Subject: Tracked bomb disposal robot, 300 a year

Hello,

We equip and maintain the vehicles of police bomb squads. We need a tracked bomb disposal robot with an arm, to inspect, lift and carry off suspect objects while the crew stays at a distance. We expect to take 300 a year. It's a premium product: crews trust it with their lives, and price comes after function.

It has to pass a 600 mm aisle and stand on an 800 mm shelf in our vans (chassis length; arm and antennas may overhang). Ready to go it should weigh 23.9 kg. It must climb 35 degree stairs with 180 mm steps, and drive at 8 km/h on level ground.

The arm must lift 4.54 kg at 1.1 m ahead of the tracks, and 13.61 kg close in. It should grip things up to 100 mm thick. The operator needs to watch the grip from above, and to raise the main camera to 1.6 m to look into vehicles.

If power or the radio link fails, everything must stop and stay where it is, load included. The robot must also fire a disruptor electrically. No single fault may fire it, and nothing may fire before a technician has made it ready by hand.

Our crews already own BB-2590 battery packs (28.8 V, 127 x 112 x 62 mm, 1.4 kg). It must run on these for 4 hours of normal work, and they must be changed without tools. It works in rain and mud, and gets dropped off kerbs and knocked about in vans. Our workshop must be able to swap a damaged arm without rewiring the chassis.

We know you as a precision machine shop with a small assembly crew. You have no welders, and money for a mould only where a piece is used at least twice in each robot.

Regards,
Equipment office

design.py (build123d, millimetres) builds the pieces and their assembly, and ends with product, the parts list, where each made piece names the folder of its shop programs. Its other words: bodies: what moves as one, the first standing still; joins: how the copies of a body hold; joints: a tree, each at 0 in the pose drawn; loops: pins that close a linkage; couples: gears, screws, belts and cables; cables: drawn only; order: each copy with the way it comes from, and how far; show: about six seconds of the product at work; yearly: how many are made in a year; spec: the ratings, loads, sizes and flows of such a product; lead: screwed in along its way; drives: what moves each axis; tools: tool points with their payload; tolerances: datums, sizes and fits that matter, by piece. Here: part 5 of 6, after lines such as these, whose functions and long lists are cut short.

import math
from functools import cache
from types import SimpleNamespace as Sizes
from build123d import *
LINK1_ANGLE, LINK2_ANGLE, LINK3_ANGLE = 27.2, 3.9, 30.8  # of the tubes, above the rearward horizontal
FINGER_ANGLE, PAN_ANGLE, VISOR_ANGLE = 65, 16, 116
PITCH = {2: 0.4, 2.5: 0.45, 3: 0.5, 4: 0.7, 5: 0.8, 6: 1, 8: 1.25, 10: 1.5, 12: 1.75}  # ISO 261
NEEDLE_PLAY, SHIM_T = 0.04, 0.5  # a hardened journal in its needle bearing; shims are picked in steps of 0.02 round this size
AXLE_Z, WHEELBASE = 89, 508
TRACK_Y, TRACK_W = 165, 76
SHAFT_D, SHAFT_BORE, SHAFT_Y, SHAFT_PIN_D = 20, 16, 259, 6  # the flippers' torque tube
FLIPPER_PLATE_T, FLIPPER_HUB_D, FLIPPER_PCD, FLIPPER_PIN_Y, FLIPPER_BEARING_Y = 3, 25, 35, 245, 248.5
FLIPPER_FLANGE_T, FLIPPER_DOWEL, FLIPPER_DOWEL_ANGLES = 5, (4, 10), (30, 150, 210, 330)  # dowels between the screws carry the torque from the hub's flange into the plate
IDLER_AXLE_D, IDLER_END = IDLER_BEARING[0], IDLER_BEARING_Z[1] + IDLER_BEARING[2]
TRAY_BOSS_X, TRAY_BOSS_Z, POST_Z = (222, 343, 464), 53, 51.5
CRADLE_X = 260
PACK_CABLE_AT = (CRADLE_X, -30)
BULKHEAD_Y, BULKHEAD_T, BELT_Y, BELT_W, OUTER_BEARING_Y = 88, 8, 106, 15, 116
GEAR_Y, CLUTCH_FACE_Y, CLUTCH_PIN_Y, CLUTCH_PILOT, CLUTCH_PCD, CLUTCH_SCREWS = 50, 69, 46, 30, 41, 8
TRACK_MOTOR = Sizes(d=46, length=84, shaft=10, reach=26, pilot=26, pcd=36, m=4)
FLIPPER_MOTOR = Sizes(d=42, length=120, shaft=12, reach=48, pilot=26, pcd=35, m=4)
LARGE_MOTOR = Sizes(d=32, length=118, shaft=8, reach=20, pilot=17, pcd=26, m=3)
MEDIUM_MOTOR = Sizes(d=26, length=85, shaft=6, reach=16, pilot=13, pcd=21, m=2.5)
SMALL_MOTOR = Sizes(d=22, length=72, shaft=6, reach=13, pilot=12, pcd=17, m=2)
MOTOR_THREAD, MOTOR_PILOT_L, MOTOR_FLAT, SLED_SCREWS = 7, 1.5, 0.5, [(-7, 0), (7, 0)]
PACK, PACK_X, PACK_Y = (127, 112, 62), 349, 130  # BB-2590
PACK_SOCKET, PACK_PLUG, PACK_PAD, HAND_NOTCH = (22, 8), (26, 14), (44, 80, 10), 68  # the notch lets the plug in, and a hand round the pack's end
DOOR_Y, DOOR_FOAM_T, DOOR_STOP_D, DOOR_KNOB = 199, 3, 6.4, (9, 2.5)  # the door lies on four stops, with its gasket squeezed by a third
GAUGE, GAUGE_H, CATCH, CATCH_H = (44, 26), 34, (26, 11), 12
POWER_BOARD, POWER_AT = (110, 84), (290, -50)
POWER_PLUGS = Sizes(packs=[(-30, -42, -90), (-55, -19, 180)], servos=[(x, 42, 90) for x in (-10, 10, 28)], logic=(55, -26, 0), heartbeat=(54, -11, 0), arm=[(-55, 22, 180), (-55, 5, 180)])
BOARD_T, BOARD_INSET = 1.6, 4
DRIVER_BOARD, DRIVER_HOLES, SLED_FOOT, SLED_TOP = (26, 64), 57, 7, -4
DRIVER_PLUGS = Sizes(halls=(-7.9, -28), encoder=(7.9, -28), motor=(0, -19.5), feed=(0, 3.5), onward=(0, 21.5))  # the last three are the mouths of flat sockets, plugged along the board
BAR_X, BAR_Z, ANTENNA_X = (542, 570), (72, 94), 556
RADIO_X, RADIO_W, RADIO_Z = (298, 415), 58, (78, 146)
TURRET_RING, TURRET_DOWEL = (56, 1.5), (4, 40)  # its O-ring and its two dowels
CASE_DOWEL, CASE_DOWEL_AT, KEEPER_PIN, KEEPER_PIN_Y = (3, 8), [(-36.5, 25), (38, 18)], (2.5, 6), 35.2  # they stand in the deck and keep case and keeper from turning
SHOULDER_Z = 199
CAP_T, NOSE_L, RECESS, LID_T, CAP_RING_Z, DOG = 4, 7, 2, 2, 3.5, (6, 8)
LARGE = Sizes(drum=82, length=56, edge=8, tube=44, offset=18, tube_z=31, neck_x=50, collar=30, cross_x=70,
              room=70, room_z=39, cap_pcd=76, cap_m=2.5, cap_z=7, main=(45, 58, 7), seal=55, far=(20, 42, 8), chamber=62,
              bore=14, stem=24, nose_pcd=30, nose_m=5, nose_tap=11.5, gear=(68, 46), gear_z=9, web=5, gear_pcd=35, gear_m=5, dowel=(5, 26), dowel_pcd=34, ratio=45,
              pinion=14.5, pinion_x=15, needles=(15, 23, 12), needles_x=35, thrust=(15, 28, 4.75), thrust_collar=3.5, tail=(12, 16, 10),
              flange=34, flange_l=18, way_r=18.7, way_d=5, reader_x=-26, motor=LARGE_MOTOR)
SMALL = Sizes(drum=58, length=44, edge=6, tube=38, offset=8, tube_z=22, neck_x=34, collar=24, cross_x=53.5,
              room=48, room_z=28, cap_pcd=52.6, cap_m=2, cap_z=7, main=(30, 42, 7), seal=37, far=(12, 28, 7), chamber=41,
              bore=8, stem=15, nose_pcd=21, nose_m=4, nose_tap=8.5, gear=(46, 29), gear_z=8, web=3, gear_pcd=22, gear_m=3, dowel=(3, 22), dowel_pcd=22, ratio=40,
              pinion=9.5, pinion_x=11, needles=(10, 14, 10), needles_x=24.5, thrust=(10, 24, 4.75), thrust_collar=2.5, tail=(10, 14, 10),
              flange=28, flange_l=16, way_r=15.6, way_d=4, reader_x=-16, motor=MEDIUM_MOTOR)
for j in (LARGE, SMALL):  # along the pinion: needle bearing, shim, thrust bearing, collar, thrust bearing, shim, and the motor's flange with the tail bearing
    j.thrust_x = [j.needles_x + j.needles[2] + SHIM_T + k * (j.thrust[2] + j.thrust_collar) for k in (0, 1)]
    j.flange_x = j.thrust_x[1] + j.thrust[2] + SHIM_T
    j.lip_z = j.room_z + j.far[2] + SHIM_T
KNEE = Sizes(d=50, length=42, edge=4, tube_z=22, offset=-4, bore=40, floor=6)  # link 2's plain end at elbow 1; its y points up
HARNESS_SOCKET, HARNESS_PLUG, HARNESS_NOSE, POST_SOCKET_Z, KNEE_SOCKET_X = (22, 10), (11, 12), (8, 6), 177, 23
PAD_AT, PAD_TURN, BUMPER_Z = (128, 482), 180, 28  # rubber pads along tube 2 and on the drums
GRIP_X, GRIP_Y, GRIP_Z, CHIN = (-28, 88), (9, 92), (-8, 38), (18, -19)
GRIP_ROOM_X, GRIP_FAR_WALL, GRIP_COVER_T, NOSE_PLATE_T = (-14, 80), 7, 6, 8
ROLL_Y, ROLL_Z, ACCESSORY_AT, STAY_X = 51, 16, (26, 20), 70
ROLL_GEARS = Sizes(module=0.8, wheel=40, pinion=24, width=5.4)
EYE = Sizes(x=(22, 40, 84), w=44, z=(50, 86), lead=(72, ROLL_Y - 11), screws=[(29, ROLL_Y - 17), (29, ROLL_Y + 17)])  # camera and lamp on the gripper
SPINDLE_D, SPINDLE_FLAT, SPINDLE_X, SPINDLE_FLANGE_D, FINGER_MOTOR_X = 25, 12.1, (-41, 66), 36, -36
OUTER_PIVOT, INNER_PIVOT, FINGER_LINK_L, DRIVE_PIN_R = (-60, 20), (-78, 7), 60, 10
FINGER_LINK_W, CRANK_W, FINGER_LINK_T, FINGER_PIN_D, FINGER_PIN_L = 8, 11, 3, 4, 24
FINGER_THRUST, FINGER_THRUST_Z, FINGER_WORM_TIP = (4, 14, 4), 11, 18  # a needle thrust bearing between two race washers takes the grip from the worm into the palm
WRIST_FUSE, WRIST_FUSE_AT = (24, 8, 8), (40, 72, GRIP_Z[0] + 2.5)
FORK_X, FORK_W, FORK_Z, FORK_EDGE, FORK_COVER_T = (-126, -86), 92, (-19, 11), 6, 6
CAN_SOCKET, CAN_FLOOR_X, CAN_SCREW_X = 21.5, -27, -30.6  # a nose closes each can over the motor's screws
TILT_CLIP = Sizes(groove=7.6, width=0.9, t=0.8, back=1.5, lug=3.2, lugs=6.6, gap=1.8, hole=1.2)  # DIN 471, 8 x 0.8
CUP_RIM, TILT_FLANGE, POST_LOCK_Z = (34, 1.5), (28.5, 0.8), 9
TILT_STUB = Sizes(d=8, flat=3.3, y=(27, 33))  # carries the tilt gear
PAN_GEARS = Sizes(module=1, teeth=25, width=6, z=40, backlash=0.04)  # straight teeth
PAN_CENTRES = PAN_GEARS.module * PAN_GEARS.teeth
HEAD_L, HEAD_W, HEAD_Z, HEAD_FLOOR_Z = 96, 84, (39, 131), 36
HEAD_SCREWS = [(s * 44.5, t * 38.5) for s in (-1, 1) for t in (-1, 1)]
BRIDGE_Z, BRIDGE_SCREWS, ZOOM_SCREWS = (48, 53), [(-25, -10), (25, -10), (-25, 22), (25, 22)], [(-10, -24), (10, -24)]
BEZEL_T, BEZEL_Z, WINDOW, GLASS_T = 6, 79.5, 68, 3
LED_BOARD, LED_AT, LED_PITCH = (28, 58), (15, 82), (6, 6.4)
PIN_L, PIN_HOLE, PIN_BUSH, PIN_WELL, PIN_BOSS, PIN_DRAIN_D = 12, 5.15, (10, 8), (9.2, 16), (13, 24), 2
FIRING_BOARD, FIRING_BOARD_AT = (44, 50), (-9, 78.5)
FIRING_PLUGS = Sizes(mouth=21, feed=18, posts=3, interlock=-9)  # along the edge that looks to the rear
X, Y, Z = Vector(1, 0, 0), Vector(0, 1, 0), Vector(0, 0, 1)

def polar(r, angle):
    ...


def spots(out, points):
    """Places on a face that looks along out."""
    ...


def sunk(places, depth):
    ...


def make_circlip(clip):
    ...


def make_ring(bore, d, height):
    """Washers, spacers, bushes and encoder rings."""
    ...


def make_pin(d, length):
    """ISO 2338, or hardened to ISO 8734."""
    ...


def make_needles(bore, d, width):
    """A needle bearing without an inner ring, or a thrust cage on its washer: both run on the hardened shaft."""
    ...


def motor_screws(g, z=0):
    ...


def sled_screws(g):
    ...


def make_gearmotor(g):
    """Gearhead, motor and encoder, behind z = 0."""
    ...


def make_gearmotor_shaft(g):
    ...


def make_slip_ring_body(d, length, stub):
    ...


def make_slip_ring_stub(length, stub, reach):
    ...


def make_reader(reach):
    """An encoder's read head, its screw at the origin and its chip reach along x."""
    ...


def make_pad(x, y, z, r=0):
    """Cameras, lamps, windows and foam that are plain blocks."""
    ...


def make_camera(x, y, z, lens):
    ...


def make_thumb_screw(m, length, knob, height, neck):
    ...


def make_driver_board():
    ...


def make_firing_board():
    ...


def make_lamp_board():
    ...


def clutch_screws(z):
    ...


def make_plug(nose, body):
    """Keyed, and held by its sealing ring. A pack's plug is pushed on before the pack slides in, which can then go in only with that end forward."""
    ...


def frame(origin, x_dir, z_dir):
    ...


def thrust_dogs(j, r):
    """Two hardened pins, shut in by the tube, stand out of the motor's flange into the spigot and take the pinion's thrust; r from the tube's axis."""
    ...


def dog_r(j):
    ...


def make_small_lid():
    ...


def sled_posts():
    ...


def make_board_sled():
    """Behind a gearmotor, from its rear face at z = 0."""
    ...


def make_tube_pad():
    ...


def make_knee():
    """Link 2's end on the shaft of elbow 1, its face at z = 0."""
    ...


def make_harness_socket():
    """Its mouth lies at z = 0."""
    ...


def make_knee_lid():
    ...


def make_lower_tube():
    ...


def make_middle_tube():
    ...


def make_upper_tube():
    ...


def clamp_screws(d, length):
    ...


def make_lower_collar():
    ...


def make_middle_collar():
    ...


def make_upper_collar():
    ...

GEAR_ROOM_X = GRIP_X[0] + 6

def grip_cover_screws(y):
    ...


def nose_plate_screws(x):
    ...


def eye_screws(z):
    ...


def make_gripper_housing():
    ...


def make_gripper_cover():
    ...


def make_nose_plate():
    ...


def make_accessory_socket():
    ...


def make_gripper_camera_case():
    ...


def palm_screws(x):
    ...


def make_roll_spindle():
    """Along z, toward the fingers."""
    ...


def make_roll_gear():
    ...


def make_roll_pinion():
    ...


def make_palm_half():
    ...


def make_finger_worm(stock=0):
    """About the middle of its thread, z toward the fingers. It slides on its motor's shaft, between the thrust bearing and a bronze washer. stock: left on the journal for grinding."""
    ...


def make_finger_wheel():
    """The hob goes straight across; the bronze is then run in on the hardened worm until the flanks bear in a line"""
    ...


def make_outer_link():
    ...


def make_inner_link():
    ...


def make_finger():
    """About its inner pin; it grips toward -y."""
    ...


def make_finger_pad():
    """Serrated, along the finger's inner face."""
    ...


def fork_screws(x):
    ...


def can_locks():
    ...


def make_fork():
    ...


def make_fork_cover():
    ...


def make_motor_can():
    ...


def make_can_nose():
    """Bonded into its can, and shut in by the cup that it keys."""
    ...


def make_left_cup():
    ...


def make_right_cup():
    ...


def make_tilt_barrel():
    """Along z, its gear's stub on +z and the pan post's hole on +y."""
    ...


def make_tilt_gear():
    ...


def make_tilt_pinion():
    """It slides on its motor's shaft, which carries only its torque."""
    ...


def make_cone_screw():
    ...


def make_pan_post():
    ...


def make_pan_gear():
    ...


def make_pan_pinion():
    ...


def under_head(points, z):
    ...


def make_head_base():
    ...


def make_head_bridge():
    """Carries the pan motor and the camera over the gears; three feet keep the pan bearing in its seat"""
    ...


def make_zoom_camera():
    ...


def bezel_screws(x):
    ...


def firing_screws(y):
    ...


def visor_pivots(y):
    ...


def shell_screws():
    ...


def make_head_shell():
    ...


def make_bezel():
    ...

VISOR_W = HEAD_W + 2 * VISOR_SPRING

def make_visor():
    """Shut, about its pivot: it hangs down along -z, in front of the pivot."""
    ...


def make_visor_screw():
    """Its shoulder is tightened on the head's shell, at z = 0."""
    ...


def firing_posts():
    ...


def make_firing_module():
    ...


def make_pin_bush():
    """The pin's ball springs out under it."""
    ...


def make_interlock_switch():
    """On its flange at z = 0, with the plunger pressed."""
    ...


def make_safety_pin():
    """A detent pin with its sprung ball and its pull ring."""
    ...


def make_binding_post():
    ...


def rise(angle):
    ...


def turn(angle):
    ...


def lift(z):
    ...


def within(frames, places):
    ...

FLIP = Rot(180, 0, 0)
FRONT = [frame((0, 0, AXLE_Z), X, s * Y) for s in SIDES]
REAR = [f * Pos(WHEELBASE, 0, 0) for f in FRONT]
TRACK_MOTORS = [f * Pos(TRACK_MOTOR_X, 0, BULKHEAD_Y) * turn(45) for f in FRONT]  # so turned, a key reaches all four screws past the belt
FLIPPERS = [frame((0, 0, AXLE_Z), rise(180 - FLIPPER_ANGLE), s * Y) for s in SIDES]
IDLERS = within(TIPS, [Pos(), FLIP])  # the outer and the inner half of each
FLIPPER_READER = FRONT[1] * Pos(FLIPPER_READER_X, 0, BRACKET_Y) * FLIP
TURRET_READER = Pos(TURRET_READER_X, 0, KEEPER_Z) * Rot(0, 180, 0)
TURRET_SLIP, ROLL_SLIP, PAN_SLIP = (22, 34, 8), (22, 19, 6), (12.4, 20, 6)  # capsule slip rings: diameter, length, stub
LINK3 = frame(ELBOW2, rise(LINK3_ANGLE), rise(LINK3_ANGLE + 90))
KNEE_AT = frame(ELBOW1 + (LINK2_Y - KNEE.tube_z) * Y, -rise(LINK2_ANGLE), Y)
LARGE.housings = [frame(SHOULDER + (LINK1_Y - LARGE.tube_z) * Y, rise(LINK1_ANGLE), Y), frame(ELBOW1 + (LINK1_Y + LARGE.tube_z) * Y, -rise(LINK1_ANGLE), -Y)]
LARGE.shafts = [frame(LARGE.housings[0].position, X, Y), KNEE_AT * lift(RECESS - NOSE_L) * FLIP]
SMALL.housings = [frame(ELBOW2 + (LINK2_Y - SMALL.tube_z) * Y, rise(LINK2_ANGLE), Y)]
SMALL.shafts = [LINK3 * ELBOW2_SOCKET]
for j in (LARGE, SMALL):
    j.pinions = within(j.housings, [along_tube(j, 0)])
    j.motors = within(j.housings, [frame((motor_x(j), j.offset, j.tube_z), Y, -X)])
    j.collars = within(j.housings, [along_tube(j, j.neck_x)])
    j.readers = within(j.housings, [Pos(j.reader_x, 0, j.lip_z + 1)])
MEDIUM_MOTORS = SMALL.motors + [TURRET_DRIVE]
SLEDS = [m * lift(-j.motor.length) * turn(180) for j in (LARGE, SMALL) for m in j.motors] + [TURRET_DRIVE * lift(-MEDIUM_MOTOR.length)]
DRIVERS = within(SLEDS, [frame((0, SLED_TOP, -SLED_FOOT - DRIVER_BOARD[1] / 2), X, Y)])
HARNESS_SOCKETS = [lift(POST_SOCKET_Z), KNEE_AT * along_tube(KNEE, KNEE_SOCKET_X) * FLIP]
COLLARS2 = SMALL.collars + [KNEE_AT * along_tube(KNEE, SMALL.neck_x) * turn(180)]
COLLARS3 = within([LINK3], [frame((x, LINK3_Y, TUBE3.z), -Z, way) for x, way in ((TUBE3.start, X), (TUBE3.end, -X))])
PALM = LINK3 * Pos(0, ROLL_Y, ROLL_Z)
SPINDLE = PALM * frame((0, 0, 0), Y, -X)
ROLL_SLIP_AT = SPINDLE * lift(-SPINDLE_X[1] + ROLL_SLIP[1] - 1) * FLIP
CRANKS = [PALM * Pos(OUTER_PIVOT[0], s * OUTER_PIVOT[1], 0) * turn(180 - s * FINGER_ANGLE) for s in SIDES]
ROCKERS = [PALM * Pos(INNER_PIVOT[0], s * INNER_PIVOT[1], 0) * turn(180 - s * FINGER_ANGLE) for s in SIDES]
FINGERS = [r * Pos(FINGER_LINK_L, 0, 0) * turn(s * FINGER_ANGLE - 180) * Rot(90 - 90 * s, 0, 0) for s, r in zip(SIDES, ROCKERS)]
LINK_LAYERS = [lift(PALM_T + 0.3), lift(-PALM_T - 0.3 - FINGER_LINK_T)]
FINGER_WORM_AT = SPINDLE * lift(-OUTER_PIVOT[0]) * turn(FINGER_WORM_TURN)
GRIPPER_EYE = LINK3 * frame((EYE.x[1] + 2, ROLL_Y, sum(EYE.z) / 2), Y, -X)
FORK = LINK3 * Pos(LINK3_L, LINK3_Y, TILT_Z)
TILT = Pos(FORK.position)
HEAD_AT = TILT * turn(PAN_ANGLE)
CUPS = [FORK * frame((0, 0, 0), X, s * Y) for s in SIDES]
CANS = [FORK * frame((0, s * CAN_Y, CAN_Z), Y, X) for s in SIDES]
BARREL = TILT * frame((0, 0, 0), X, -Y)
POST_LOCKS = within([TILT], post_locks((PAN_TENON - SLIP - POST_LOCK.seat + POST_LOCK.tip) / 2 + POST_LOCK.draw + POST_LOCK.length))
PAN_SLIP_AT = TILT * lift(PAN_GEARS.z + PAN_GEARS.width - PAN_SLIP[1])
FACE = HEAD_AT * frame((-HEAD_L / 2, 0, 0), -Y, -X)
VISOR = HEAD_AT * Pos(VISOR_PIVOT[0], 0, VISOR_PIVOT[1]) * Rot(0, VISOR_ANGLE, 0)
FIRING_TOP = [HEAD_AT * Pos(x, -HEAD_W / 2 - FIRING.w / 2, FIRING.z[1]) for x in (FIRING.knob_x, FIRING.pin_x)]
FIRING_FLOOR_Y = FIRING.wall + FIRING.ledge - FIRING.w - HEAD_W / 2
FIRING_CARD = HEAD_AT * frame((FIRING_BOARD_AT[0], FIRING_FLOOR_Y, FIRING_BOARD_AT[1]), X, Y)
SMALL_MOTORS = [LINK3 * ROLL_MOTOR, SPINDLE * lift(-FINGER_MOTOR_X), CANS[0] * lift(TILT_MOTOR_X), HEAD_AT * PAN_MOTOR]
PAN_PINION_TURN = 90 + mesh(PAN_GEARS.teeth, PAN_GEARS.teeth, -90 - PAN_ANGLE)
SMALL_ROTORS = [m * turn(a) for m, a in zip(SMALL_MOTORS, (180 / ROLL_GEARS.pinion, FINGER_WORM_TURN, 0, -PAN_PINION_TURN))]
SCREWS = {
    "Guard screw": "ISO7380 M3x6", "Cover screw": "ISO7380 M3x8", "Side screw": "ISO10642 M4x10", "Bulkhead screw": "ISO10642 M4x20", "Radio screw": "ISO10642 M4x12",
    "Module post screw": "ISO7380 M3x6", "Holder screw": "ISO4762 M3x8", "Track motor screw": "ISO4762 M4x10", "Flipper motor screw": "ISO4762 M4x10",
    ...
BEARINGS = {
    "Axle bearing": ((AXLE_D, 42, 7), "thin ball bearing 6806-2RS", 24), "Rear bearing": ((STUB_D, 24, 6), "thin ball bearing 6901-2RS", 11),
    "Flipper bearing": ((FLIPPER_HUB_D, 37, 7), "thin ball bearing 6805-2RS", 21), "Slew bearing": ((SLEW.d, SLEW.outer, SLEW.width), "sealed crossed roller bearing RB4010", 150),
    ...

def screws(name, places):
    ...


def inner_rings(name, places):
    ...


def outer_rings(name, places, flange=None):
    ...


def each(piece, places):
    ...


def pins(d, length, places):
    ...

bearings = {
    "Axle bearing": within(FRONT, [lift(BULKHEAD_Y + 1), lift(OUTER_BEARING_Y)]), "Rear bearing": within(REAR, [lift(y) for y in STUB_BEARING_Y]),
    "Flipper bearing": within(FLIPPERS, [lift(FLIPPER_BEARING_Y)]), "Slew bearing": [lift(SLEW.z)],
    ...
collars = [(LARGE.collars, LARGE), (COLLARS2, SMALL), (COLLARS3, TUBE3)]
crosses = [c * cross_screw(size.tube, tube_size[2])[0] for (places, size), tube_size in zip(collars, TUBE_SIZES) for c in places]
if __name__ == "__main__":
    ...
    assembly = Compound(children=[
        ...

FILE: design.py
        *each(make_gearmotor(MEDIUM_MOTOR), MEDIUM_MOTORS),  # Medium motor
        *each(make_gearmotor_shaft(MEDIUM_MOTOR), MEDIUM_MOTORS),  # Medium motor shaft
        *screws("Medium motor screw", within(MEDIUM_MOTORS, motor_screws(MEDIUM_MOTOR, 5))),  # Medium motor screw
        *each(make_ring(SMALL.bore, SMALL.far[0] + 2, 1.2), within(SMALL.shafts, [lift(SMALL.room_z + SMALL.far[2])])),  # Small encoder ring
        *each(make_reader(-SMALL.reader_x - SMALL.far[0] / 2), SMALL.readers),  # Small encoder

        *each(make_small_lid(), within(SMALL.housings, [lift(SMALL.length - LID_T)])),  # Small lid
        *each(make_pin(*DOG), [p for j in (LARGE, SMALL) for p in within(j.housings, thrust_dogs(j, dog_r(j) - DOG[1]))]),  # Thrust dog
        *screws("Reader screw", within(LARGE.readers + SMALL.readers + [TURRET_READER, FLIPPER_READER], [lift(2)])),  # Reader screw
        *each(make_board_sled(), SLEDS),  # Board sled
        *screws("Sled screw", within(SLEDS, spots(-Z, [(x, y, -3) for x, y in SLED_SCREWS]))),  # Sled screw
        *each(make_driver_board(), DRIVERS),  # Driver board
        *screws("Driver screw", within(SLEDS, sunk(sled_posts(), -BOARD_T))),  # Driver screw
        KNEE_AT * make_knee(),  # Knee-1
        KNEE_AT * lift(KNEE.length - LID_T) * make_knee_lid(),  # Knee lid-1
        *each(make_harness_socket(), HARNESS_SOCKETS),  # Harness socket
        *each(make_plug(HARNESS_NOSE, HARNESS_PLUG), HARNESS_SOCKETS),  # Harness plug
        LARGE.collars[0] * make_lower_tube(),  # Lower tube-1
        COLLARS2[0] * make_middle_tube(),  # Middle tube-1
        COLLARS3[0] * make_upper_tube(),  # Upper tube-1
        *each(make_lower_collar(), LARGE.collars),  # Lower collar
        *each(make_middle_collar(), COLLARS2),  # Middle collar
        *each(make_upper_collar(), COLLARS3),  # Upper collar
        *screws("Long cross screw", crosses[:3]),  # Long cross screw
        *screws("Short cross screw", crosses[3:]),  # Short cross screw
        *screws("Clamp screw", [c * p for places, size in collars for c in places for p in clamp_screws(size.tube, size.collar)]),  # Clamp screw
        *each(make_tube_pad(), within(SMALL.pinions, [lift(x) * turn(PAD_TURN) for x in PAD_AT])),  # Tube pad

        LINK3 * make_gripper_housing(),  # Gripper housing-1
        LINK3 * make_gripper_cover(),  # Gripper cover-1
        *screws("Gripper cover screw", within([LINK3], grip_cover_screws(GRIP_Y[0] - 2))),  # Gripper cover screw
        LINK3 * make_nose_plate(),  # Nose plate-1
        *screws("Nose plate screw", within([LINK3], nose_plate_screws(GRIP_X[0] - 4))),  # Nose plate screw
        LINK3 * frame((GRIP_X[1], *ACCESSORY_AT), Y, X) * make_accessory_socket(),  # Accessory socket-1
        LINK3 * make_gripper_camera_case(),  # Gripper camera case-1
        *screws("Eye screw", within([LINK3], eye_screws(EYE.z[0] - 3))),  # Eye screw
        GRIPPER_EYE * lift(-26) * make_camera(28, 26, 27, 19.9),  # Gripper camera-1
        GRIPPER_EYE * Pos(0, -0.5, 1) * make_pad(EYE.w - 6.2, 28.8, 1.5, 2.5),  # Gripper window-1
        LINK3 * frame((EYE.x[1] - 3, ROLL_Y, GRIP_Z[1] + 6), Y, -X) * make_pad(25.8, 7.8, 14, 2),  # Gripper lamp-1
        *each(make_gearmotor(SMALL_MOTOR), SMALL_MOTORS),  # Small motor
        *each(make_gearmotor_shaft(SMALL_MOTOR), SMALL_ROTORS),  # Small motor shaft
        *screws("Roll motor screw", within(SMALL_MOTORS[:1], motor_screws(SMALL_MOTOR, GRIP_ROOM_X[0] - GEAR_ROOM_X - 2.3))),  # Roll motor screw
        SMALL_ROTORS[0] * lift(GRIP_ROOM_X[0] - GEAR_ROOM_X + 0.3 + ROLL_GEARS.width) * FLIP * make_roll_pinion(),  # Roll pinion-1
        SPINDLE * make_roll_spindle(),  # Roll spindle-1
        SPINDLE * lift(-GEAR_ROOM_X) * make_roll_gear(),  # Roll gear-1
        ROLL_SLIP_AT * make_slip_ring_body(*ROLL_SLIP),  # Roll slip ring-1
        ROLL_SLIP_AT * make_slip_ring_stub(*ROLL_SLIP[1:], 6),  # Roll slip ring core-1
        *screws("Stay screw", [LINK3 * Pos(STAY_X, ROLL_Y, GRIP_Z[1] + 1)]),  # Stay screw
        *screws("Finger motor screw", within(SMALL_MOTORS[1:2], motor_screws(SMALL_MOTOR, FINGER_MOTOR_X - SPINDLE_X[0] - 2.3))),  # Finger motor screw
        FINGER_WORM_AT * make_finger_worm(),  # Finger worm-1
        FINGER_WORM_AT * lift(FINGER_THRUST_Z + NEEDLE_PLAY / 2) * make_needles(*FINGER_THRUST),  # Finger thrust bearing-1
        SPINDLE * lift(-SPINDLE_X[0]) * make_ring(6.2, 14, 0.4),  # Worm washer-1
        LINK3 * Pos(WRIST_FUSE_AT) * make_pad(*WRIST_FUSE),  # Wrist fuse-1
        *each(make_palm_half(), [PALM, PALM * FLIP]),  # Palm half
        *screws("Palm screw", within([PALM], palm_screws(SPINDLE_X[0] - 4))),  # Palm screw
        *each(make_finger_wheel(), CRANKS),  # Finger wheel
        *each(make_outer_link(), within(CRANKS, LINK_LAYERS)),  # Outer link
        *each(make_inner_link(), within(ROCKERS, LINK_LAYERS)),  # Inner link
        *pins(FINGER_PIN_D, FINGER_PIN_L, within(CRANKS + ROCKERS, [Pos(), Pos(FINGER_LINK_L, 0, 0)])),  # Finger pin
        *pins(FINGER_PIN_D, FINGER_PIN_L, within(CRANKS, [Pos(DRIVE_PIN_R, 0, 0)])),  # Drive pin
        *each(make_finger(), FINGERS),  # Finger
        *each(make_finger_pad(), FINGERS),  # Finger pad

        FORK * make_fork(),  # Fork-1
        FORK * make_fork_cover(),  # Fork cover-1
        *screws("Fork screw", within([FORK], fork_screws(FORK_X[0] - 3))),  # Fork screw
        *each(make_motor_can(), CANS),  # Motor can
        *screws("Can set screw", within([FORK], can_locks())),  # Can set screw
        *screws("Tilt motor screw", within(CANS[:1], motor_screws(SMALL_MOTOR, CAN_SCREW_X))),  # Tilt motor screw
        *each(make_can_nose(), CANS),  # Can nose
        CUPS[0] * make_left_cup(),  # Left cup-1
        CUPS[1] * make_right_cup(),  # Right cup-1
        CANS[0] * FLIP * make_tilt_pinion(),  # Tilt pinion-1
        CANS[0] * FLIP * lift(-CAN_FLOOR_X) * make_circlip(TILT_CLIP),  # Tilt circlip-1
        BARREL * make_tilt_barrel(),  # Tilt barrel-1
        BARREL * make_tilt_gear(),  # Tilt gear-1
        BARREL * lift(TILT_STUB.y[1]) * make_ring(4.3, 9, 0.8),  # Tilt gear washer-1
        *screws("Tilt gear screw", [BARREL * lift(TILT_STUB.y[1] + 0.8)]),  # Tilt gear screw
        TILT * make_pan_post(),  # Pan post-1
        *each(make_cone_screw(), POST_LOCKS),  # Post set screw
        TILT * make_pan_gear(),  # Pan gear-1
        PAN_SLIP_AT * make_slip_ring_body(*PAN_SLIP),  # Pan slip ring-1
        PAN_SLIP_AT * make_slip_ring_stub(*PAN_SLIP[1:], BRIDGE_Z[1] - PAN_GEARS.z - PAN_GEARS.width),  # Pan slip ring core-1
        HEAD_AT * make_head_base(),  # Head base-1
        HEAD_AT * make_head_bridge(),  # Head bridge-1
        *screws("Bridge screw", within([HEAD_AT], under_head(BRIDGE_SCREWS, HEAD_FLOOR_Z))),  # Bridge screw
        *screws("Pan motor screw", within(SMALL_MOTORS[3:], motor_screws(SMALL_MOTOR, BRIDGE_Z[1] - BRIDGE_Z[0] - 2.3))),  # Pan motor screw
        HEAD_AT * Pos(0, PAN_CENTRES, PAN_GEARS.z) * turn(PAN_PINION_TURN) * make_pan_pinion(),  # Pan pinion-1
        HEAD_AT * make_zoom_camera(),  # Zoom camera-1
        *screws("Zoom screw", within([HEAD_AT], under_head(ZOOM_SCREWS, BRIDGE_Z[0]))),  # Zoom screw
        HEAD_AT * make_head_shell(),  # Head shell-1
        *screws("Head screw", within([HEAD_AT], under_head(HEAD_SCREWS, HEAD_FLOOR_Z))),  # Head screw
        FACE * Pos(-LED_AT[0], LED_AT[1], -3 - BOARD_T) * make_lamp_board(),  # Lamp board-1
        FACE * Pos(0, BEZEL_Z, 0) * make_pad(WINDOW + 3.8, WINDOW + 3.8, GLASS_T, 3),  # Head window-1
        HEAD_AT * make_bezel(),  # Bezel-1
        *screws("Bezel screw", within([HEAD_AT], bezel_screws(2.2 - HEAD_L / 2 - BEZEL_T))),  # Bezel screw
        *screws("Shell screw", within([HEAD_AT], shell_screws())),  # Shell screw
        VISOR * make_visor(),  # Visor-1
        *each(make_ring(4.3, 9, 0.5), within([HEAD_AT], visor_pivots(VISOR_W / 2 - 0.5))),  # Visor washer
        *each(make_visor_screw(), within([HEAD_AT], visor_pivots(HEAD_W / 2))),  # Visor screw
        HEAD_AT * make_firing_module(),  # Firing module-1
        FIRING_CARD * make_firing_board(),  # Firing board-1
        *screws("Firing screw", within([HEAD_AT], firing_screws(-HEAD_W / 2 - 5.3))),  # Firing screw
        FIRING_TOP[0] * make_thumb_screw(4, 8, 22, 13, 18),  # Firing knob-1
        FIRING_TOP[1] * make_safety_pin(),  # Safety pin-1
        FIRING_TOP[1] * make_pin_bush(),  # Pin bush-1
        FIRING_TOP[1] * lift(-PIN_WELL[1]) * make_interlock_switch(),  # Interlock switch-1
        HEAD_AT * firing_posts()[0] * make_binding_post(),  # Black post-1
        HEAD_AT * firing_posts()[1] * make_binding_post(),  # Red post-1

        *inner_rings("Axle bearing", bearings["Axle bearing"]),  # Axle bearing inner
        *outer_rings("Axle bearing", bearings["Axle bearing"]),  # Axle bearing outer
        *inner_rings("Rear bearing", bearings["Rear bearing"]),  # Rear bearing inner
        *outer_rings("Rear bearing", bearings["Rear bearing"]),  # Rear bearing outer
        *inner_rings("Flipper bearing", bearings["Flipper bearing"]),  # Flipper bearing inner
        *outer_rings("Flipper bearing", bearings["Flipper bearing"]),  # Flipper bearing outer
        *inner_rings("Idler bearing", bearings["Idler bearing"]),  # Idler bearing inner
        *outer_rings("Idler bearing", bearings["Idler bearing"]),  # Idler bearing outer
        *inner_rings("Pinion bearing", bearings["Pinion bearing"]),  # Pinion bearing inner
        *outer_rings("Pinion bearing", bearings["Pinion bearing"]),  # Pinion bearing outer
        *inner_rings("Worm bearing", bearings["Worm bearing"]),  # Worm bearing inner
        *outer_rings("Worm bearing", bearings["Worm bearing"]),  # Worm bearing outer
        *inner_rings("Slew bearing", bearings["Slew bearing"]),  # Slew bearing inner
        *outer_rings("Slew bearing", bearings["Slew bearing"]),  # Slew bearing outer
        *inner_rings("Large main bearing", bearings["Large main bearing"]),  # Large main bearing inner
        *outer_rings("Large main bearing", bearings["Large main bearing"]),  # Large main bearing outer
        *inner_rings("Large far bearing", bearings["Large far bearing"]),  # Large far bearing inner
        *outer_rings("Large far bearing", bearings["Large far bearing"]),  # Large far bearing outer
        *inner_rings("Small main bearing", bearings["Small main bearing"]),  # Small main bearing inner
        *outer_rings("Small main bearing", bearings["Small main bearing"]),  # Small main bearing outer
        *inner_rings("Small far bearing", bearings["Small far bearing"]),  # Small far bearing inner
        *outer_rings("Small far bearing", bearings["Small far bearing"]),  # Small far bearing outer
        *inner_rings("Roll bearing", bearings["Roll bearing"]),  # Roll bearing inner
        *outer_rings("Roll bearing", bearings["Roll bearing"]),  # Roll bearing outer
        *inner_rings("Tilt bearing", bearings["Tilt bearing"]),  # Tilt bearing inner
        *outer_rings("Tilt bearing", bearings["Tilt bearing"], TILT_FLANGE),  # Tilt bearing outer
        *inner_rings("Tilt pinion bearing", bearings["Tilt pinion bearing"]),  # Tilt pinion bearing inner
        *outer_rings("Tilt pinion bearing", bearings["Tilt pinion bearing"]),  # Tilt pinion bearing outer
        *inner_rings("Pan bearing", bearings["Pan bearing"]),  # Pan bearing inner
        *outer_rings("Pan bearing", bearings["Pan bearing"]),  # Pan bearing outer
    ])


# ================================================================ the product
AL, AL_HARD, AL_SHEET, STEEL, CASE_STEEL = "aluminium 6061-T6", "aluminium 7075-T6", "aluminium 5052-H32", "alloy steel 42CrMo4", "case-hardening steel 16MnCr5"
CHAMPAGNE, BLACK, OLIVE, DARK, LIGHT = "#c4b5a3 anodised aluminium", "#1c1c1e anodised aluminium", "#55554b anodised aluminium", "#343331 anodised aluminium", "#e2e5e3 paint"
BLACK_PLASTIC, BLACK_RUBBER = "#19191b plastic", "black rubber"


def made(material, finish, *names):
    return {n: {"folder": n.lower().replace(" ", "_"), "material": material, "finish": finish} for n in names}


def bought(what, grams, finish, material="steel", **more):
    return {"bought": what, "grams": grams, "finish": finish, "material": material, **more}


def xyz(v):
    return [round(u, 3) for u in Vector(v)]


def out(place, local=Z):
    return (place * Pos(local)).position - place.position


def threads(places, m, depth, male=False, pitch=None):
    return [{"male": male, "d": m, "pitch": pitch or PITCH[m], "from": xyz(p.position), "to": xyz(p.position - depth * out(p))} for p in places]


def gearmotor(name, g, what, grams):
    holes = threads(motor_screws(g), g.m, MOTOR_THREAD) + (threads(sled_screws(g), 2.5, 6) if g in (LARGE_MOTOR, MEDIUM_MOTOR) else [])
    shaft = round(0.006 * g.shaft ** 2 * (g.reach + 6), 1)
    return {name: bought(what, grams - shaft, "blackened steel", threads=holes), f"{name} shaft": bought(what, shaft, "steel")}


def unit(what, finish, material="steel", **grams):
    return {name.replace("_", " "): bought(what, g, finish, material) for name, g in grams.items()}


def c(name, count=1, k=1):
    """The k-th run of count copies."""
    return [f"{name}-{i}" for i in range((k - 1) * count + 1, k * count + 1)]


def one(*names, k=1):
    return [f"{name}-{k}" for name in names]


def bearing(name, k=1):
    return one(f"{name} inner", f"{name} outer", k=k)


def motor(name, k=1):
    return one(name, f"{name} shaft", k=k)


def put(copies, way=None, travel=30):
    copies = [copies] if isinstance(copies, str) else copies
    return {"put": copies} if way is None else {"put": copies, "from": xyz(way), "travel": travel}


def lead_in(copies, *moves):
    return {"put": [copies] if isinstance(copies, str) else copies, "path": [xyz(m) for m in moves]}


def wind(copy):
    return {"put": [copy], "in_place": "wound"}


def group(name, *steps):
    return {"group": name, "steps": list(steps)}


def hinge(name, on, place, way, limits=None, **more):
    return {"name": name, "type": "hinge", "on": on, "moves": name, "at": xyz(place.position), "axis": xyz(way), **({"range": [round(v, 1) for v in limits]} if limits else {}), **more}


def couple(follows, drive, between, **how):
    return {"follows": follows, "drive": drive, "between": between, **how}


def drive(joint, by, rated, peak, speed, **more):
    return {"joint": joint, "by": by, "rated": rated, "peak": peak, "speed": speed, **more}


ALONG1, ALONG2, ALONG3, ABOVE3 = rise(LINK1_ANGLE), rise(LINK2_ANGLE), rise(LINK3_ANGLE), rise(LINK3_ANGLE + 90)
AHEAD, ACROSS = out(FACE), out(HEAD_AT, Y)
FLIPPERS_DOWN = -28.4  # their tips on the ground ahead
BEND = 3.4  # a cable's bend radius, in diameters
HANDS = [(1, "left", -Y), (2, "right", Y)]
# Name; size and number of its pieces; size of its motor, and number of its sled, board and reader screw.
PIVOTS = [("shoulder", LARGE, "Large", 1, "Large", 1), ("elbow 1", LARGE, "Large", 2, "Large", 2), ("elbow 2", SMALL, "Small", 1, "Medium", 3)]


def motor_pieces(size, k, kind, n):
    return one(f"{size} motor flange", f"{size} tail bearing", f"{kind} motor", k=k) + c(f"{kind} motor screw", 4, k) + one("Board sled", "Driver board", k=n) + c("Sled screw", 2, n) + c("Driver screw", 2, n)


def housing_pieces(name, j, size, k, kind, n):
    return (one(*[f"{size} {p}" for p in ("housing", "cap", "O-ring", "seal", "lid", "encoder", "main bearing outer", "far bearing outer", "needle bearing", "gear shim", "end shim")], k=k)
            + c(f"{size} cap screw", 6, k) + c(f"{size} thrust bearing", 2, k) + c(f"{size} pinion shim", 2, k) + one("Reader screw", k=n) + c("Thrust dog", 2, n) + motor_pieces(size, k, kind, n))


def shaft_pieces(name, j, size, k, kind, n):
    return (one(*[f"{size} {p}" for p in ("shaft", "ring gear", "encoder ring", "main bearing inner", "far bearing inner")], k=k)
            + c(f"{size} gear screw", 3, k) + c(f"{size} dowel", 3, k) + c(f"{size} nose screw", 6, k))


def side_bodies(k, hand, way):
    return {
        f"{hand} track": one("Front axle", "Axle pulley", "Main wheel", "Drive sleeve", "Inner flipper wheel", "Flipper seal", "Wheel washer", k=k) + c("Axle bush", 2, k) + c("Axle bearing inner", 2, k)
        + c("Sleeve screw", 4, k) + c("Wheel limiter", 12, k)[:8],
        f"{hand} track motor": one("Track motor shaft", "Motor pulley", k=k),
        f"{hand} rear wheel": one("Main wheel", "Wheel washer", k=k + 2) + [f"Rear hub-{k}"] + c("Rear bearing outer", 2, k) + c("Wheel screw", 4, k) + c("Wheel limiter", 4, 3 * k),
        f"{hand} outer wheel": one("Outer flipper wheel", "Flipper bearing outer", "Wheel snap ring", k=k),
        **{f"{hand} {half} idler": [f"Tip idler-{i}"] + c("Idler bearing outer", 2, i) for half, i in (("outer", 2 * k - 1), ("inner", 2 * k))},
        f"{hand} crank": one("Finger wheel", "Drive pin", k=k) + c("Outer link", 2, k) + c("Finger pin", 2, k),
        f"{hand} rocker": c("Inner link", 2, k) + c("Finger pin", 2, k + 2),
        f"{hand} finger": one("Finger", "Finger pad", k=k)}


def side_joints(k, hand, way):
    i = k - 1
    return [hinge(f"{hand} track", "chassis", FRONT[i] * lift(BELT_Y), -Y), hinge(f"{hand} track motor", "chassis", TRACK_MOTORS[i], -Y),
            hinge(f"{hand} rear wheel", "chassis", REAR[i] * lift(TRACK_Y), -Y), hinge(f"{hand} outer wheel", "flippers", FRONT[i] * lift(FLIPPER_BEARING_Y + 3), -Y),
            *[hinge(f"{hand} {half} idler", "flippers", IDLERS[2 * i + n] * lift(IDLER_END / 2), -Y) for n, half in enumerate(("outer", "inner"))],
            hinge(f"{hand} crank", "roll", CRANKS[i], -way.Y * ABOVE3, (-FINGER_ANGLE, 90 - FINGER_ANGLE)),
            hinge(f"{hand} rocker", "roll", ROCKERS[i], -way.Y * ABOVE3), hinge(f"{hand} finger", f"{hand} rocker", FINGERS[i], -way.Y * ABOVE3)]


def side_couples(k, hand, way):
    track = f"{hand} track"
    return [couple(f"{hand} track motor", track, one("Motor pulley", "Axle pulley", k=k), belt=f"Drive belt-{k}"),
            couple(f"{hand} rear wheel", track, [f"Main wheel-{k + 2}", f"Main wheel-{k}"], belt=f"Main belt-{k}"),
            *[couple(f"{hand} {half} idler", track, [f"Tip idler-{i}", f"Inner flipper wheel-{k}"], belt=f"Flipper belt-{k}") for half, i in (("outer", 2 * k - 1), ("inner", 2 * k))],
            couple(f"{hand} outer wheel", f"{hand} outer idler", [f"Outer flipper wheel-{k}", f"Tip idler-{2 * k - 1}"], belt=f"Flipper belt-{k}")]


def joins(kind, *pairs):
    return [[a if a[-1].isdigit() else f"{a}-1", b if b[-1].isdigit() else f"{b}-1", kind] for a, b in pairs]


def side_joins(k, hand, way):
    a, b, n = 2 * k - 1, 2 * k, lambda *names: one(*names, k=k)
    return (joins("press", (f"Axle bearing outer-{a}", f"Bulkhead-{k}"), (f"Axle bearing outer-{b}", f"Bearing holder-{k}"), n("Axle seal", "Bearing holder"), n("Flipper seal", "Front axle"),
                  *[(f"Axle bearing inner-{i}", f"Front axle-{k}") for i in (a, b)], (f"Axle bush-{a}", f"Front axle-{k}"), (f"Axle bush-{b}", f"Drive sleeve-{k}"),
                  n("Motor pulley", "Track motor shaft"), *[(f"Rear bearing outer-{i}", f"Rear hub-{k}") for i in (a, b)], *[(copy, f"Bulkhead-{k}") for copy in c("Bulkhead dowel", 3, k)],
                  n("Charge gauge", "Latch plate"), n("Pack switch", "Latch plate"),  # they snap into their cut-outs by latches that aren't drawn
                  *[(copy, f"Cradle-{k}") for copy in c("Insert", 4, k)],  # knurled, and pressed in hot
                  n("Pack plug", "Battery pack"), n("Shaft pin", "Flipper hub"), (f"Shaft pin-{k}", "Flipper shaft"), n("Flipper bearing inner", "Flipper hub"), n("Flipper bearing outer", "Outer flipper wheel"),
                  *[(copy, piece) for copy in c("Flipper dowel", 4, k) for piece in n("Flipper hub", "Flipper plate")],
                  *[(f"Finger pin-{p}", f"Outer link-{i}") for p in (a, b) for i in (a, b)], *[(f"Finger pin-{p + 4}", f"Inner link-{i}") for p in (a, b) for i in (a, b)],
                  n("Drive pin", "Finger wheel"), *[(f"Drive pin-{k}", f"Outer link-{i}") for i in (a, b)], (f"Finger pin-{a}", f"Finger wheel-{k}"), (f"Tilt bearing outer-{k}", f"{hand.title()} cup"),
                  (f"Tilt bearing inner-{k}", "Tilt barrel"), (f"Roll bearing inner-{k}", "Roll spindle"))
            + joins("glue", (f"Tube plug-{k}", "Rear tube"), *[n(piece, "Door") for piece in ("Pack pad", "Door gasket", "Latch plate")], *[(f"Vent-{i}", f"Door-{k}") for i in (a, b)],
                    (f"Grommet-{k}", "Tray"), (f"Loom sleeve-{k}", "Front housing"), (f"Shaft plug-{k}", "Flipper shaft"), n("Finger pad", "Finger"), n("Door eyelet", "Door"),
                    *[(copy, f"Tip idler-{i}") for i in (a, b) for copy in c("Idler bearing outer", 2, i)])
            + joins("overmould", n("Main belt", "Main belt cords"), n("Flipper belt", "Flipper belt cords")))


def pivot_joins(name, j, size, k, kind, n):
    pair = lambda a, b: one(f"{size} {a}", f"{size} {b}", k=k)
    return (joins("press", pair("main bearing outer", "cap"), pair("main bearing inner", "shaft"), pair("far bearing outer", "housing"), pair("far bearing inner", "shaft"), pair("seal", "cap"),
                  pair("needle bearing", "housing"), pair("tail bearing", "motor flange"), *[(copy, f"{size} shaft-{k}") for copy in c(f"{size} dowel", 3, k)])
            + joins("glue", pair("lid", "housing"), pair("encoder ring", "shaft")))  # a lid lies in a sealant that stays soft, and comes off with a suction cup

def motor_steps(name, place, flange, k, kind, n, *more):
    z, up = out(place), out(DRIVERS[n - 1])
    return group(name, put(flange), put(motor(f"{kind} motor", k), -z), put(c(f"{kind} motor screw", 4, k), z), *more, put(f"Board sled-{n}", -z),
                 put(c("Sled screw", 2, n), -z, 80), put(f"Driver board-{n}", up), put(c("Driver screw", 2, n), up))


def pivot_steps(name, j, size, k, kind, n):
    z, x, p = out(j.housings[k - 1]), out(j.housings[k - 1], X), lambda piece: f"{size} {piece}-{k}"
    shims, thrusts = c(f"{size} pinion shim", 2, k), c(f"{size} thrust bearing", 2, k)
    return [group(f"{name} output", put(p("cap")), put(p("O-ring"), z), put(p("gear shim"), z), put(bearing(f"{size} main bearing", k), z), put(p("shaft"), z), put(c(f"{size} dowel", 3, k), z, 60),
                  put(p("ring gear"), z, 50), put(c(f"{size} gear screw", 3, k), z, 50), put(p("seal"), -z)),
            motor_steps(f"{name} motor set", j.motors[k - 1], p("motor flange"), k, kind, n, put(p("tail bearing"), -x)),
            group(f"{name} joint", put(p("housing")), put(p("end shim"), -z, 60), put(bearing(f"{size} far bearing", k), -z, 60),
                  *[put(copy, x, 80) for copy in (p("needle bearing"), shims[0], thrusts[0], p("pinion"), thrusts[1], shims[1])], put(f"@{name} motor set", x, 50),
                  put(f"Thrust dog-{2 * n - 1}", x.cross(z)), put(f"Thrust dog-{2 * n}", -z), put(f"@{name} output", -z, 60), put(c(f"{size} cap screw", 6, k), -z),
                  put(p("encoder ring"), z), put(p("encoder"), z), put(f"Reader screw-{n}", z))]


def tube_steps(name, n, way):
    return group(f"{name} tube set", put(f"{name} tube-1"), put(f"{name} collar-1", -way, 40), put(f"{name} collar-2", way, 40),
                 *[put(c("Clamp screw", 2, 2 * n - 1 + i), out(place, Y)) for i, place in enumerate((LARGE.collars, COLLARS2, COLLARS3)[n - 1])])


def drive_steps(k, hand, way):
    more = [put(bearing("Pinion bearing"), -Y), put(c("Bracket spacer", 2), -Y, 100), put("@flipper drive", -Y, 60), put(c("Bracket screw", 2), -Y, 140)] * (k == 2)
    return group(f"{hand} drive", put(f"Bulkhead-{k}"), put(bearing("Axle bearing", 2 * k - 1), way), put(motor("Track motor", k), -way), put(c("Track motor screw", 4, k), way),
                 put(f"Motor pulley-{k}", way), put(f"Axle pulley-{k}", way), wind(f"Drive belt-{k}"), *more)


def axle_steps(k, hand, way):
    limiters = [put(c("Wheel limiter", 4, 3 * k - i), way) for i in (2, 1, 0)]
    return [group(f"{hand} holder", put(f"Bearing holder-{k}"), put(bearing("Axle bearing", 2 * k), -way), put(f"Axle seal-{k}", way), put(f"Small O-ring-{k + 1}", -way)),
            put(f"@{hand} holder", way), put(c("Holder screw", 3, k), way),
            group(f"{hand} axle", put(f"Front axle-{k}"), put(f"Axle bush-{2 * k - 1}", -way), put(f"Flipper seal-{k}", way)), put(f"@{hand} axle", way, 60),
            put(f"Main wheel-{k}", way, 60), limiters[0], group(f"{hand} sleeve", put(f"Drive sleeve-{k}"), put(f"Axle bush-{2 * k}", way)), put(f"@{hand} sleeve", way, 50),
            put(f"Stub axle-{k}", way), group(f"{hand} hub", put(f"Rear hub-{k}"), put(bearing("Rear bearing", 2 * k - 1), -way), put(f"Rear spacer-{k}", way, 50), put(bearing("Rear bearing", 2 * k), way)),
            put(f"@{hand} hub", way, 70), put(f"Axle washer-{k}", way), put(f"Axle bolt-{k}", way, 90),
            put(f"Main wheel-{k + 2}", way, 80), limiters[2], put(f"Wheel washer-{k + 2}", way), put(c("Wheel screw", 4, k), way, 50), *belt_steps("Main belt", k),
            put(f"Inner flipper wheel-{k}", way), limiters[1], put(f"Wheel washer-{k}", way), put(c("Sleeve screw", 4, k), way, 80),
            group(f"{hand} cradle", put(f"Cradle-{k}"), put(c("Insert", 4, k), way)), put(f"@{hand} cradle", way, 90), put(c("Cradle washer", 4, k), way, 90), put(c("Cradle screw", 4, k), way, 90),
            put(f"Grommet-{k}", way, 90), put(one("Track guide", "Lower track guide", k=k), way, 90), put(c("Guide screw", 3, k) + c("Lower guide screw", 6, k), way, 90),
            group(f"{hand} pack", put(f"Battery pack-{k}"), put(f"Pack plug-{k}", -X)), put(f"@{hand} pack", way, 90),
            group(f"{hand} pack door", put(f"Door-{k}"), put(f"Door gasket-{k}", -way), put(f"Pack pad-{k}", -way), put(c("Vent", 2, k) + [f"Door eyelet-{k}"], way),
                  put(f"Latch plate-{k}", way), put(one("Charge gauge", "Pack switch", k=k), way)),
            put(f"@{hand} pack door", way), put(c("Door screw", 4, k), way)]


def belt_steps(name, k):
    """It comes from its mould with the cords in it."""
    return [group(f"{name} {k}", put(f"{name} cords-{k}"), {"put": [f"{name}-{k}"], "in_place": "poured"}), wind(f"@{name} {k}")]


def idler_steps(i, way):
    near, far = bearing("Idler bearing", 2 * i - 1), bearing("Idler bearing", 2 * i)
    return [put(f"Idler collar-{i}", way), group(f"idler {i}", put(f"Tip idler-{i}"), put(near, -way), put(f"Idler spacer-{i}", way), put(far, way)), put(f"@idler {i}", way),
            put(f"Idler washer-{i}", way), put(f"Idler screw-{i}", way)]


def flipper_steps(k, hand, way):
    """The belt goes on before the outer wheel and the idlers, so that its rib has nothing to climb over."""
    return [group(f"{hand} flipper", put(f"Flipper plate-{k}"), put(f"Flipper hub-{k}", way), put(c("Flipper screw", 6, k), -way), put(c("Flipper dowel", 4, k), -way),
                  put(c("Flipper guide", 2, 2 * k - 1), way), put(c("Flipper guide", 2, 2 * k), -way), put(c("Shoe screw", 4, k), way), put(c("Shoe nut", 4, k), -way)),
            put(f"@{hand} flipper", way, 60), put(f"Shaft pin-{k}", out(FLIPPERS[k - 1], Y), 100), *belt_steps("Flipper belt", k),
            group(f"{hand} outer half", put(f"Outer flipper wheel-{k}"), put(bearing("Flipper bearing", k), -way), put(f"Wheel snap ring-{k}", -way)),
            put(f"@{hand} outer half", way, 40), put(f"Circlip-{k}", way), put(f"Shaft plug-{k}", way), put(f"Idler axle-{k}", way, 50), *idler_steps(2 * k - 1, way), *idler_steps(2 * k, -way)]


def cable(d, *legs):
    """Each leg: a body, a place on it, and corners in that place's frame. The corners are rounded."""
    corners = [(body, (place * Pos(p)).position) for body, place, *points in legs for p in points]
    ways = [(b[1] - a[1]).normalized() for a, b in zip(corners, corners[1:])]
    through = [(*corners[0], ways[0])]
    for (body, p), before, after in zip(corners[1:], ways, ways[1:]):
        reach = BEND * d * math.tan(math.radians(before.get_angle(after)) / 2)
        through += [(body, p - reach * before, before), (body, p + reach * after, after)] if reach > 0.3 else [(body, p, after)]
    return {"d": d, "finish": BLACK_RUBBER, "through": [[body, xyz(p), xyz(way)] for body, p, way in through + [(*corners[-1], ways[-1])]]}


def loom(d, *points):
    return cable(d, ("chassis", Pos(), *points))


def motor_looms(*points):
    """The phases, and beside them the brake and the encoder."""
    return [loom(4, *points), loom(2.5, *[(x - 3, y, z - 3.4) for x, y, z in points[:-1]], points[-1])]


def neck_way(j, body, k, n, aside, above=0):
    """From the chamber under a joint's lid, past its motor, down to its driver board."""
    z = j.tube_z + j.way_r + above
    return [(body, j.housings[k - 1], (j.offset * 0.7, j.offset + aside, z + 0.9), (j.neck_x - 16, j.offset + aside, z)), (body, SLEDS[n - 1], (aside, j.way_r + above, -3))]


def through_shaft(j, body, k, aside=0):
    return body, j.housings[k - 1], (aside, 0, 0), (aside - j.bore / 5, -j.bore / 8, j.tube_z), (aside - j.bore / 5, -j.bore / 8, j.tube_z + j.way_r + 1)


def backward(*legs):
    return [(body, place, *points[::-1]) for body, place, *points in legs[::-1]]


def plug(body, n, socket, way=-1):
    """Along a driver board into a flat socket, from the motor's side or from the far side."""
    x, y = socket
    return body, DRIVERS[n - 1], (x, y + 14 * way, 4.5 if way < 0 else 11), (x, y, BOARD_T + 2)


def sensor_plug(body, n, socket):
    return body, DRIVERS[n - 1], (*socket, 12), (*socket, BOARD_T + 3)


def service_coil(body, n, r, beyond=0):
    """Behind a driver board the lead is a coil that draws out to the tube's mouth, where it is plugged."""
    start, turns = -SLED_FOOT - DRIVER_BOARD[1] - 5 - beyond, 2.5
    return body, SLEDS[n - 1], *[(*polar(r, 90 + 90 * k), start - 0.8 * k) for k in range(1, round(4 * turns))]


def into_plug(body, k, aside=0):
    """From a joint's hollow shaft into the back of a harness plug."""
    return body, HARNESS_SOCKETS[k - 1], (aside, 0, (SHOULDER_Z - POST_SOCKET_Z, KNEE_SOCKET_X)[k - 1]), (aside, 0, HARNESS_PLUG[1])


def behind_socket(body, k, length, aside=0):
    return body, HARNESS_SOCKETS[k - 1], (aside, 0, -HARNESS_SOCKET[1]), (aside, 0, -HARNESS_SOCKET[1] - length)


def on_power(socket, lead_out=0):
    """In front of a socket of the power board."""
    x, y = polar(lead_out, socket[2])
    return POWER_AT[0] + socket[0] + x, POWER_AT[1] + socket[1] + y, POST_Z + BOARD_T + 3


def pivot_leads(name, j, size, k, kind, n):
    body = "shoulder" if j is LARGE else "elbow 1"
    return [cable(1.2, (body, j.readers[k - 1], (0, 5, 1), (0, 12, 1.5)), *neck_way(j, body, k, n, j.way_d / 4 + 0.1, 0.65)[:1], (body, SLEDS[n - 1], (j.way_d / 4 + 0.1, j.way_r + 0.65, 4)),
                  sensor_plug(body, n, DRIVER_PLUGS.encoder)), *motor_leads(body, n)]


def motor_leads(body, n):
    """The phases, and the rotor's Hall sensors."""
    x, y = DRIVER_PLUGS.halls
    return [cable(2.5, (body, SLEDS[n - 1], (0, 8, 0), (0, 8, -6)), (body, DRIVERS[n - 1], (*DRIVER_PLUGS.motor, BOARD_T + 2))),
            cable(1.2, (body, SLEDS[n - 1], (x, 8, 0)), sensor_plug(body, n, (x, y)))]


def video_way(j, body, k, n):
    """Beside the harness through a joint, and on over its driver board."""
    return [through_shaft(j, body, k, 2.4), *neck_way(j, body, k, n, j.way_d / 4 + 0.1, -0.65), (body, SLEDS[n - 1], (4, j.way_r - 1, -60))]


def pack_leads(k, hand, way):
    s, inside, wall, middle = way.Y, DOOR_Y - 12, PACK_CABLE_AT[1] + AXLE_Z, PACK_Y + PACK[2] / 2
    pack = [(PACK_X - PACK[0] / 2 - PACK_PLUG[1], s * middle, AXLE_Z), (CRADLE_X - 8, s * middle, AXLE_Z), (CRADLE_X - 8, s * inside, AXLE_Z + CATCH_H)]
    feed = [(CRADLE_X + 7, s * inside, AXLE_Z + CATCH_H), (CRADLE_X + 7, s * 170, AXLE_Z + 26), (CRADLE_X - 14, s * 146, AXLE_Z + 4), (CRADLE_X, s * 146, wall), (CRADLE_X, s * 105, wall)]
    feed += [on_power(POWER_PLUGS.packs[0])] if s < 0 else [(226, 105, wall), (222, 20, 68), on_power(POWER_PLUGS.packs[1], 18), on_power(POWER_PLUGS.packs[1])]
    return [loom(4, *pack), loom(4, *feed), loom(1.5, (CRADLE_X, s * inside, AXLE_Z + GAUGE_H), (CRADLE_X, s * 178, AXLE_Z + GAUGE_H), (CRADLE_X, s * 178, AXLE_Z + CATCH_H), (CRADLE_X, s * inside, AXLE_Z + CATCH_H))]


def on_firing(socket, aside=0):
    """The mouth of a socket of the firing board, in the head's frame."""
    return FIRING_BOARD_AT[0] + FIRING_PLUGS.mouth, FIRING_FLOOR_Y + 3, FIRING_BOARD_AT[1] - socket + aside


def aerial_lead(socket, stud, y):
    x, from_y = socket.position.X, socket.position.Y
    return loom(2, (x, from_y, BAR_Z[1] - stud), (x, from_y, 54), (500, from_y, 54), (484, from_y, 84), (450, from_y, 86), (440, y, 90), (RADIO_X[1], y, 90))


def over(function, rows):
    return [item for row in rows for item in function(*row)]


product = {
    "name": "Tracked bomb disposal robot",
    "yearly": 300,
    "pieces": {
        **made(AL, DARK, "Front housing", "Tray", "Rear tube", "Tube plug"), **made(AL_HARD, DARK, "Left side plate", "Right side plate"),
        **made(AL, CHAMPAGNE, "Arm base", "Gear case", "Turret post", "Camera neck", "Turret camera case", "Large housing", "Large cap", "Large lid",
               "Small housing", "Small cap", "Small lid", "Knee", "Knee lid", "Lower tube", "Middle tube", "Upper tube", "Gripper housing", "Gripper cover", "Gripper camera case", "Fork", "Fork cover",
               "Motor can", "Left cup", "Right cup", "Head base", "Head shell", "Firing module"),
        **made(AL, BLACK, "Antenna bar", "Payload rail", "Deck module", "Bearing holder", "Rear hub", "Drive sleeve", "Lower collar", "Middle collar", "Upper collar", "Nose plate", "Bezel"),
        **made(AL, "aluminium", "Bulkhead", "Motor bracket", "Bracket spacer", "Large motor flange", "Small motor flange", "Worm flange", "Board sled", "Head bridge"),
        **made(AL_HARD, CHAMPAGNE, "Turret spindle", "Large shaft", "Small shaft", "Tilt barrel", "Pan post"),
        **made(AL_HARD, BLACK, "Front axle", "Idler axle", "Roll spindle", "Palm half", "Finger"),
        **made(AL_HARD, OLIVE, "Flipper plate"), **made(AL_HARD, "aluminium", "Stub axle", "Idler collar", "Turret hub", "Slew keeper", "Flipper hub"),
        **made(AL_SHEET, DARK, "Nose guard", "Tray cover"), **made(AL_SHEET, BLACK, "Visor", "Wheel washer"), **made(AL_SHEET, LIGHT, "Door"),
        **made(STEEL, "blackened steel", "Turret worm", "Roll gear", "Pan gear"), **made(STEEL, "nickel", "Flipper shaft"),  # cut from stock that is hardened and tempered to 32 HRC
        **made("phosphor bronze", "bronze", "Finger wheel"), **made(CASE_STEEL, "nickel", "Finger worm"), **made(CASE_STEEL, "steel", "Flipper pinion"), **made(CASE_STEEL, "blackened steel", "Flipper gear"),
        **made(CASE_STEEL, "blackened steel", "Roll pinion", "Pan pinion"),  # hard pinions on tempered wheels; both meshes are greased for life
        **made("phosphor bronze", "bronze", "Turret wheel"), **made("stainless steel 304", "stainless steel", "Outer link", "Inner link"),
        **made("PA6-GF30", BLACK_PLASTIC, "Main wheel", "Inner flipper wheel", "Outer flipper wheel"), **made("PA6", BLACK_PLASTIC, "Tip idler", "Track guide", "Cradle"), **made("PA6", "#9a9a98 plastic", "Flipper guide"),
        **made("foam", BLACK_RUBBER, "Deck gasket", "Tray gasket", "Door gasket"), **made("PC", "#3a3b3e plastic", "Latch plate"),
        **made("rubber NR", BLACK_RUBBER, "Main belt", "Flipper belt"), **made("rubber EPDM", BLACK_RUBBER, "Bumper", "Tube pad", "Finger pad"),
        **made("FR4", "green", "Power board", "Driver board", "Firing board"), **made("FR4", "white", "Lamp board"),
        **made(AL_HARD, BLACK, "Lower track guide"), **made(AL, CHAMPAGNE, "Can nose"), **made("stainless steel 304", "stainless steel", "Pin bush"),
        **{name: {"bought": standard, "finish": "stainless steel"} for name, standard in SCREWS.items()},
        **{f"{name} {ring}": bought(f"{what}, {' x '.join(map(str, size))}", share * grams, "steel") for name, (size, what, grams) in BEARINGS.items() for ring, share in (("inner", 0.35), ("outer", 0.65))},
        **{name: {"bought": standard} for name, standard in {"Socket nut": "ISO4035 M12x1", "Antenna nut": "ISO4032 M8", "Shoe nut": "ISO10511 M3", "Insert": "INSERT M3x5", "Idler washer": "ISO7089 M5",
                                                             "Tilt gear washer": "ISO7089 M4", "Rail washer": "ISO7089 M3", "Cradle washer": "NYLON M3", "Visor washer": "DIN137 M4",
                                                             "Finger pin": f"ISO2338 {FINGER_PIN_D}x{FINGER_PIN_L}"}.items()},
        **{f"{name} O-ring": {"bought": f"ORING {bore}x{cord}", "finish": BLACK_RUBBER} for name, (bore, cord) in (("Large", (LARGE.room - 2, 1)), ("Small", (SMALL.room - 2, 1)), ("Turret", TURRET_RING))},
        **{name: bought(f"hardened dowel pin ISO 8734 {d} x {length}", round(0.0062 * d * d * length, 1), "steel") for name, (d, length) in (
            ("Pinion pin", (4, 18)), ("Shaft pin", (SHAFT_PIN_D, 28)), ("Turret dowel", TURRET_DOWEL), ("Large dowel", LARGE.dowel), ("Small dowel", SMALL.dowel),
            ("Drive pin", (FINGER_PIN_D, FINGER_PIN_L)), ("Case dowel", CASE_DOWEL), ("Keeper pin", KEEPER_PIN), ("Flipper dowel", FLIPPER_DOWEL))},
        "Thrust dog": bought("hardened pull-out dowel pin ISO 8735 6 x 8", 1.5, "steel"), "Bulkhead dowel": bought("hollow dowel 4.5 x 8 x 8", 2, "steel"),
        **{name: bought(what, grams, "steel") for name, what, grams in (
            ("Large needle bearing", "needle bearing NK 15/12, 15 x 23 x 12", 18), ("Small needle bearing", "needle bearing HK1010, 10 x 14 x 10", 4), ("Pinion needle bearing", "needle bearing HK1812, 18 x 24 x 12", 13),
            ("Large tail bearing", "needle bearing HK1210, 12 x 16 x 10", 5), ("Small tail bearing", "needle bearing HK1010, 10 x 14 x 10", 4),
            ("Large thrust bearing", "needle thrust bearing AXK1528 with washer GS81102", 13), ("Small thrust bearing", "needle thrust bearing AXK1024 with washer GS81100", 10),
            ("Finger thrust bearing", "needle thrust bearing AXK0414 with two washers AS0414", 3))},
        **unit("shim ring, picked to size", "steel", Large_pinion_shim=1.6, Small_pinion_shim=1.4, Large_gear_shim=1, Small_gear_shim=1.2, Large_end_shim=0.7, Small_end_shim=0.5, Worm_shim=1),
        "Tolerance ring": bought("tolerance ring 50 x 52 x 12, slips at 55 N m", 6, "stainless steel", "stainless steel"), "Worm washer": bought("bronze thrust washer 6.2 x 14 x 0.4", 0.4, "bronze", "phosphor bronze"),
        **unit("dipped aramid tension cord, wound in one layer", "#2a2622 plastic", "plastic", Main_belt_cords=90, Flipper_belt_cords=33),
        "Door screw": bought("captive knurled screw M3 x 6 with sealing washer", 1.5, "stainless steel", "stainless steel", threads=threads([Pos()], 3, 6, True)),
        "Post set screw": bought("set screw with cone point ISO 4027 M4 x 8", 0.6, "stainless steel", "stainless steel", threads=threads([Pos()], 4, 6.5, True)),
        "Visor screw": bought("shoulder screw M3, shoulder 4 x 2.2", 1, "stainless steel", "stainless steel", threads=threads([Pos()], 3, 3.5, True)),
        "Circlip": bought("shaft circlip DIN 471 25 x 1.2, groove 23.9 x 1.3", 1.8, "stainless steel", "spring steel", flexible=True),
        "Tilt circlip": bought("shaft circlip DIN 471 8 x 0.8, groove 7.6 x 0.9", 0.2, "blackened steel", "spring steel", flexible=True),
        "Wheel snap ring": bought("bore snap ring SB 37, 1.5 thick, groove 38.2 x 1.6", 2.9, "stainless steel", "spring steel", flexible=True),
        **gearmotor("Track motor", TRACK_MOTOR, "brushless planetary gear motor 28 V 300 W, 14:1, with encoder and power-off brake", 600),
        **gearmotor("Flipper motor", FLIPPER_MOTOR, "brushless planetary gear motor 28 V 120 W, 230:1, 25 N m, 40 N m peak, with encoder and a power-off brake that holds 35 N m", 700),
        **gearmotor("Large motor", LARGE_MOTOR, "brushless planetary gear motor 28 V 100 W, 111:1, 6 N m, with Hall sensors", 400),
        **gearmotor("Medium motor", MEDIUM_MOTOR, "brushless planetary gear motor 28 V 60 W, 111:1, 3.2 N m, with Hall sensors", 220),
        **gearmotor("Small motor", SMALL_MOTOR, "brushless planetary gear motor 28 V 25 W, 157:1, 1.6 N m, with power-off brake, battery-free multi-turn absolute encoder and built-in bus controller", 140),
        # Carburised and lapped pairs of wheel and pinion from a gear maker, with no case of their own. Four turns of the worm-like pinion are in mesh at once; their teeth aren't drawn
        **unit("hypoid reducer set 45:1, 68 mm, self-locking", "steel", Large_ring_gear=220, Large_pinion=85),
        **unit("hypoid reducer set 40:1, 46 mm, self-locking", "steel", Small_ring_gear=80, Small_pinion=28),
        **unit("hypoid reducer set 10:1, 26 mm", "steel", Tilt_gear=14, Tilt_pinion=4),
        **unit("capsule slip ring 22 mm, 18 ways, 15 A on the supply pair", BLACK_PLASTIC, "plastic", Turret_slip_ring=22, Turret_slip_ring_core=4),
        **unit("capsule slip ring 22 mm, 8 ways, 6 A on the supply pair", BLACK_PLASTIC, "plastic", Roll_slip_ring=10, Roll_slip_ring_core=2),
        **unit("capsule slip ring 12.4 mm, 12 ways, 6 A on the supply pair", BLACK_PLASTIC, "plastic", Pan_slip_ring=5, Pan_slip_ring_core=1),
        "Clutch": bought("friction slip clutch 100 N m, bore 20", 230, "steel", threads=threads(clutch_screws(CLUTCH_FACE_Y), 4, 9)),
        "Motor pulley": bought("timing pulley HTD 5M, 16 teeth, 15 wide, D bore 10", 17, "aluminium", "aluminium"),
        "Axle pulley": bought("timing pulley HTD 5M, 40 teeth, 15 wide, D bore 30", 95, "aluminium", "aluminium"),
        "Drive belt": bought("timing belt HTD 350-5M-15", 20, BLACK_RUBBER, "rubber"),
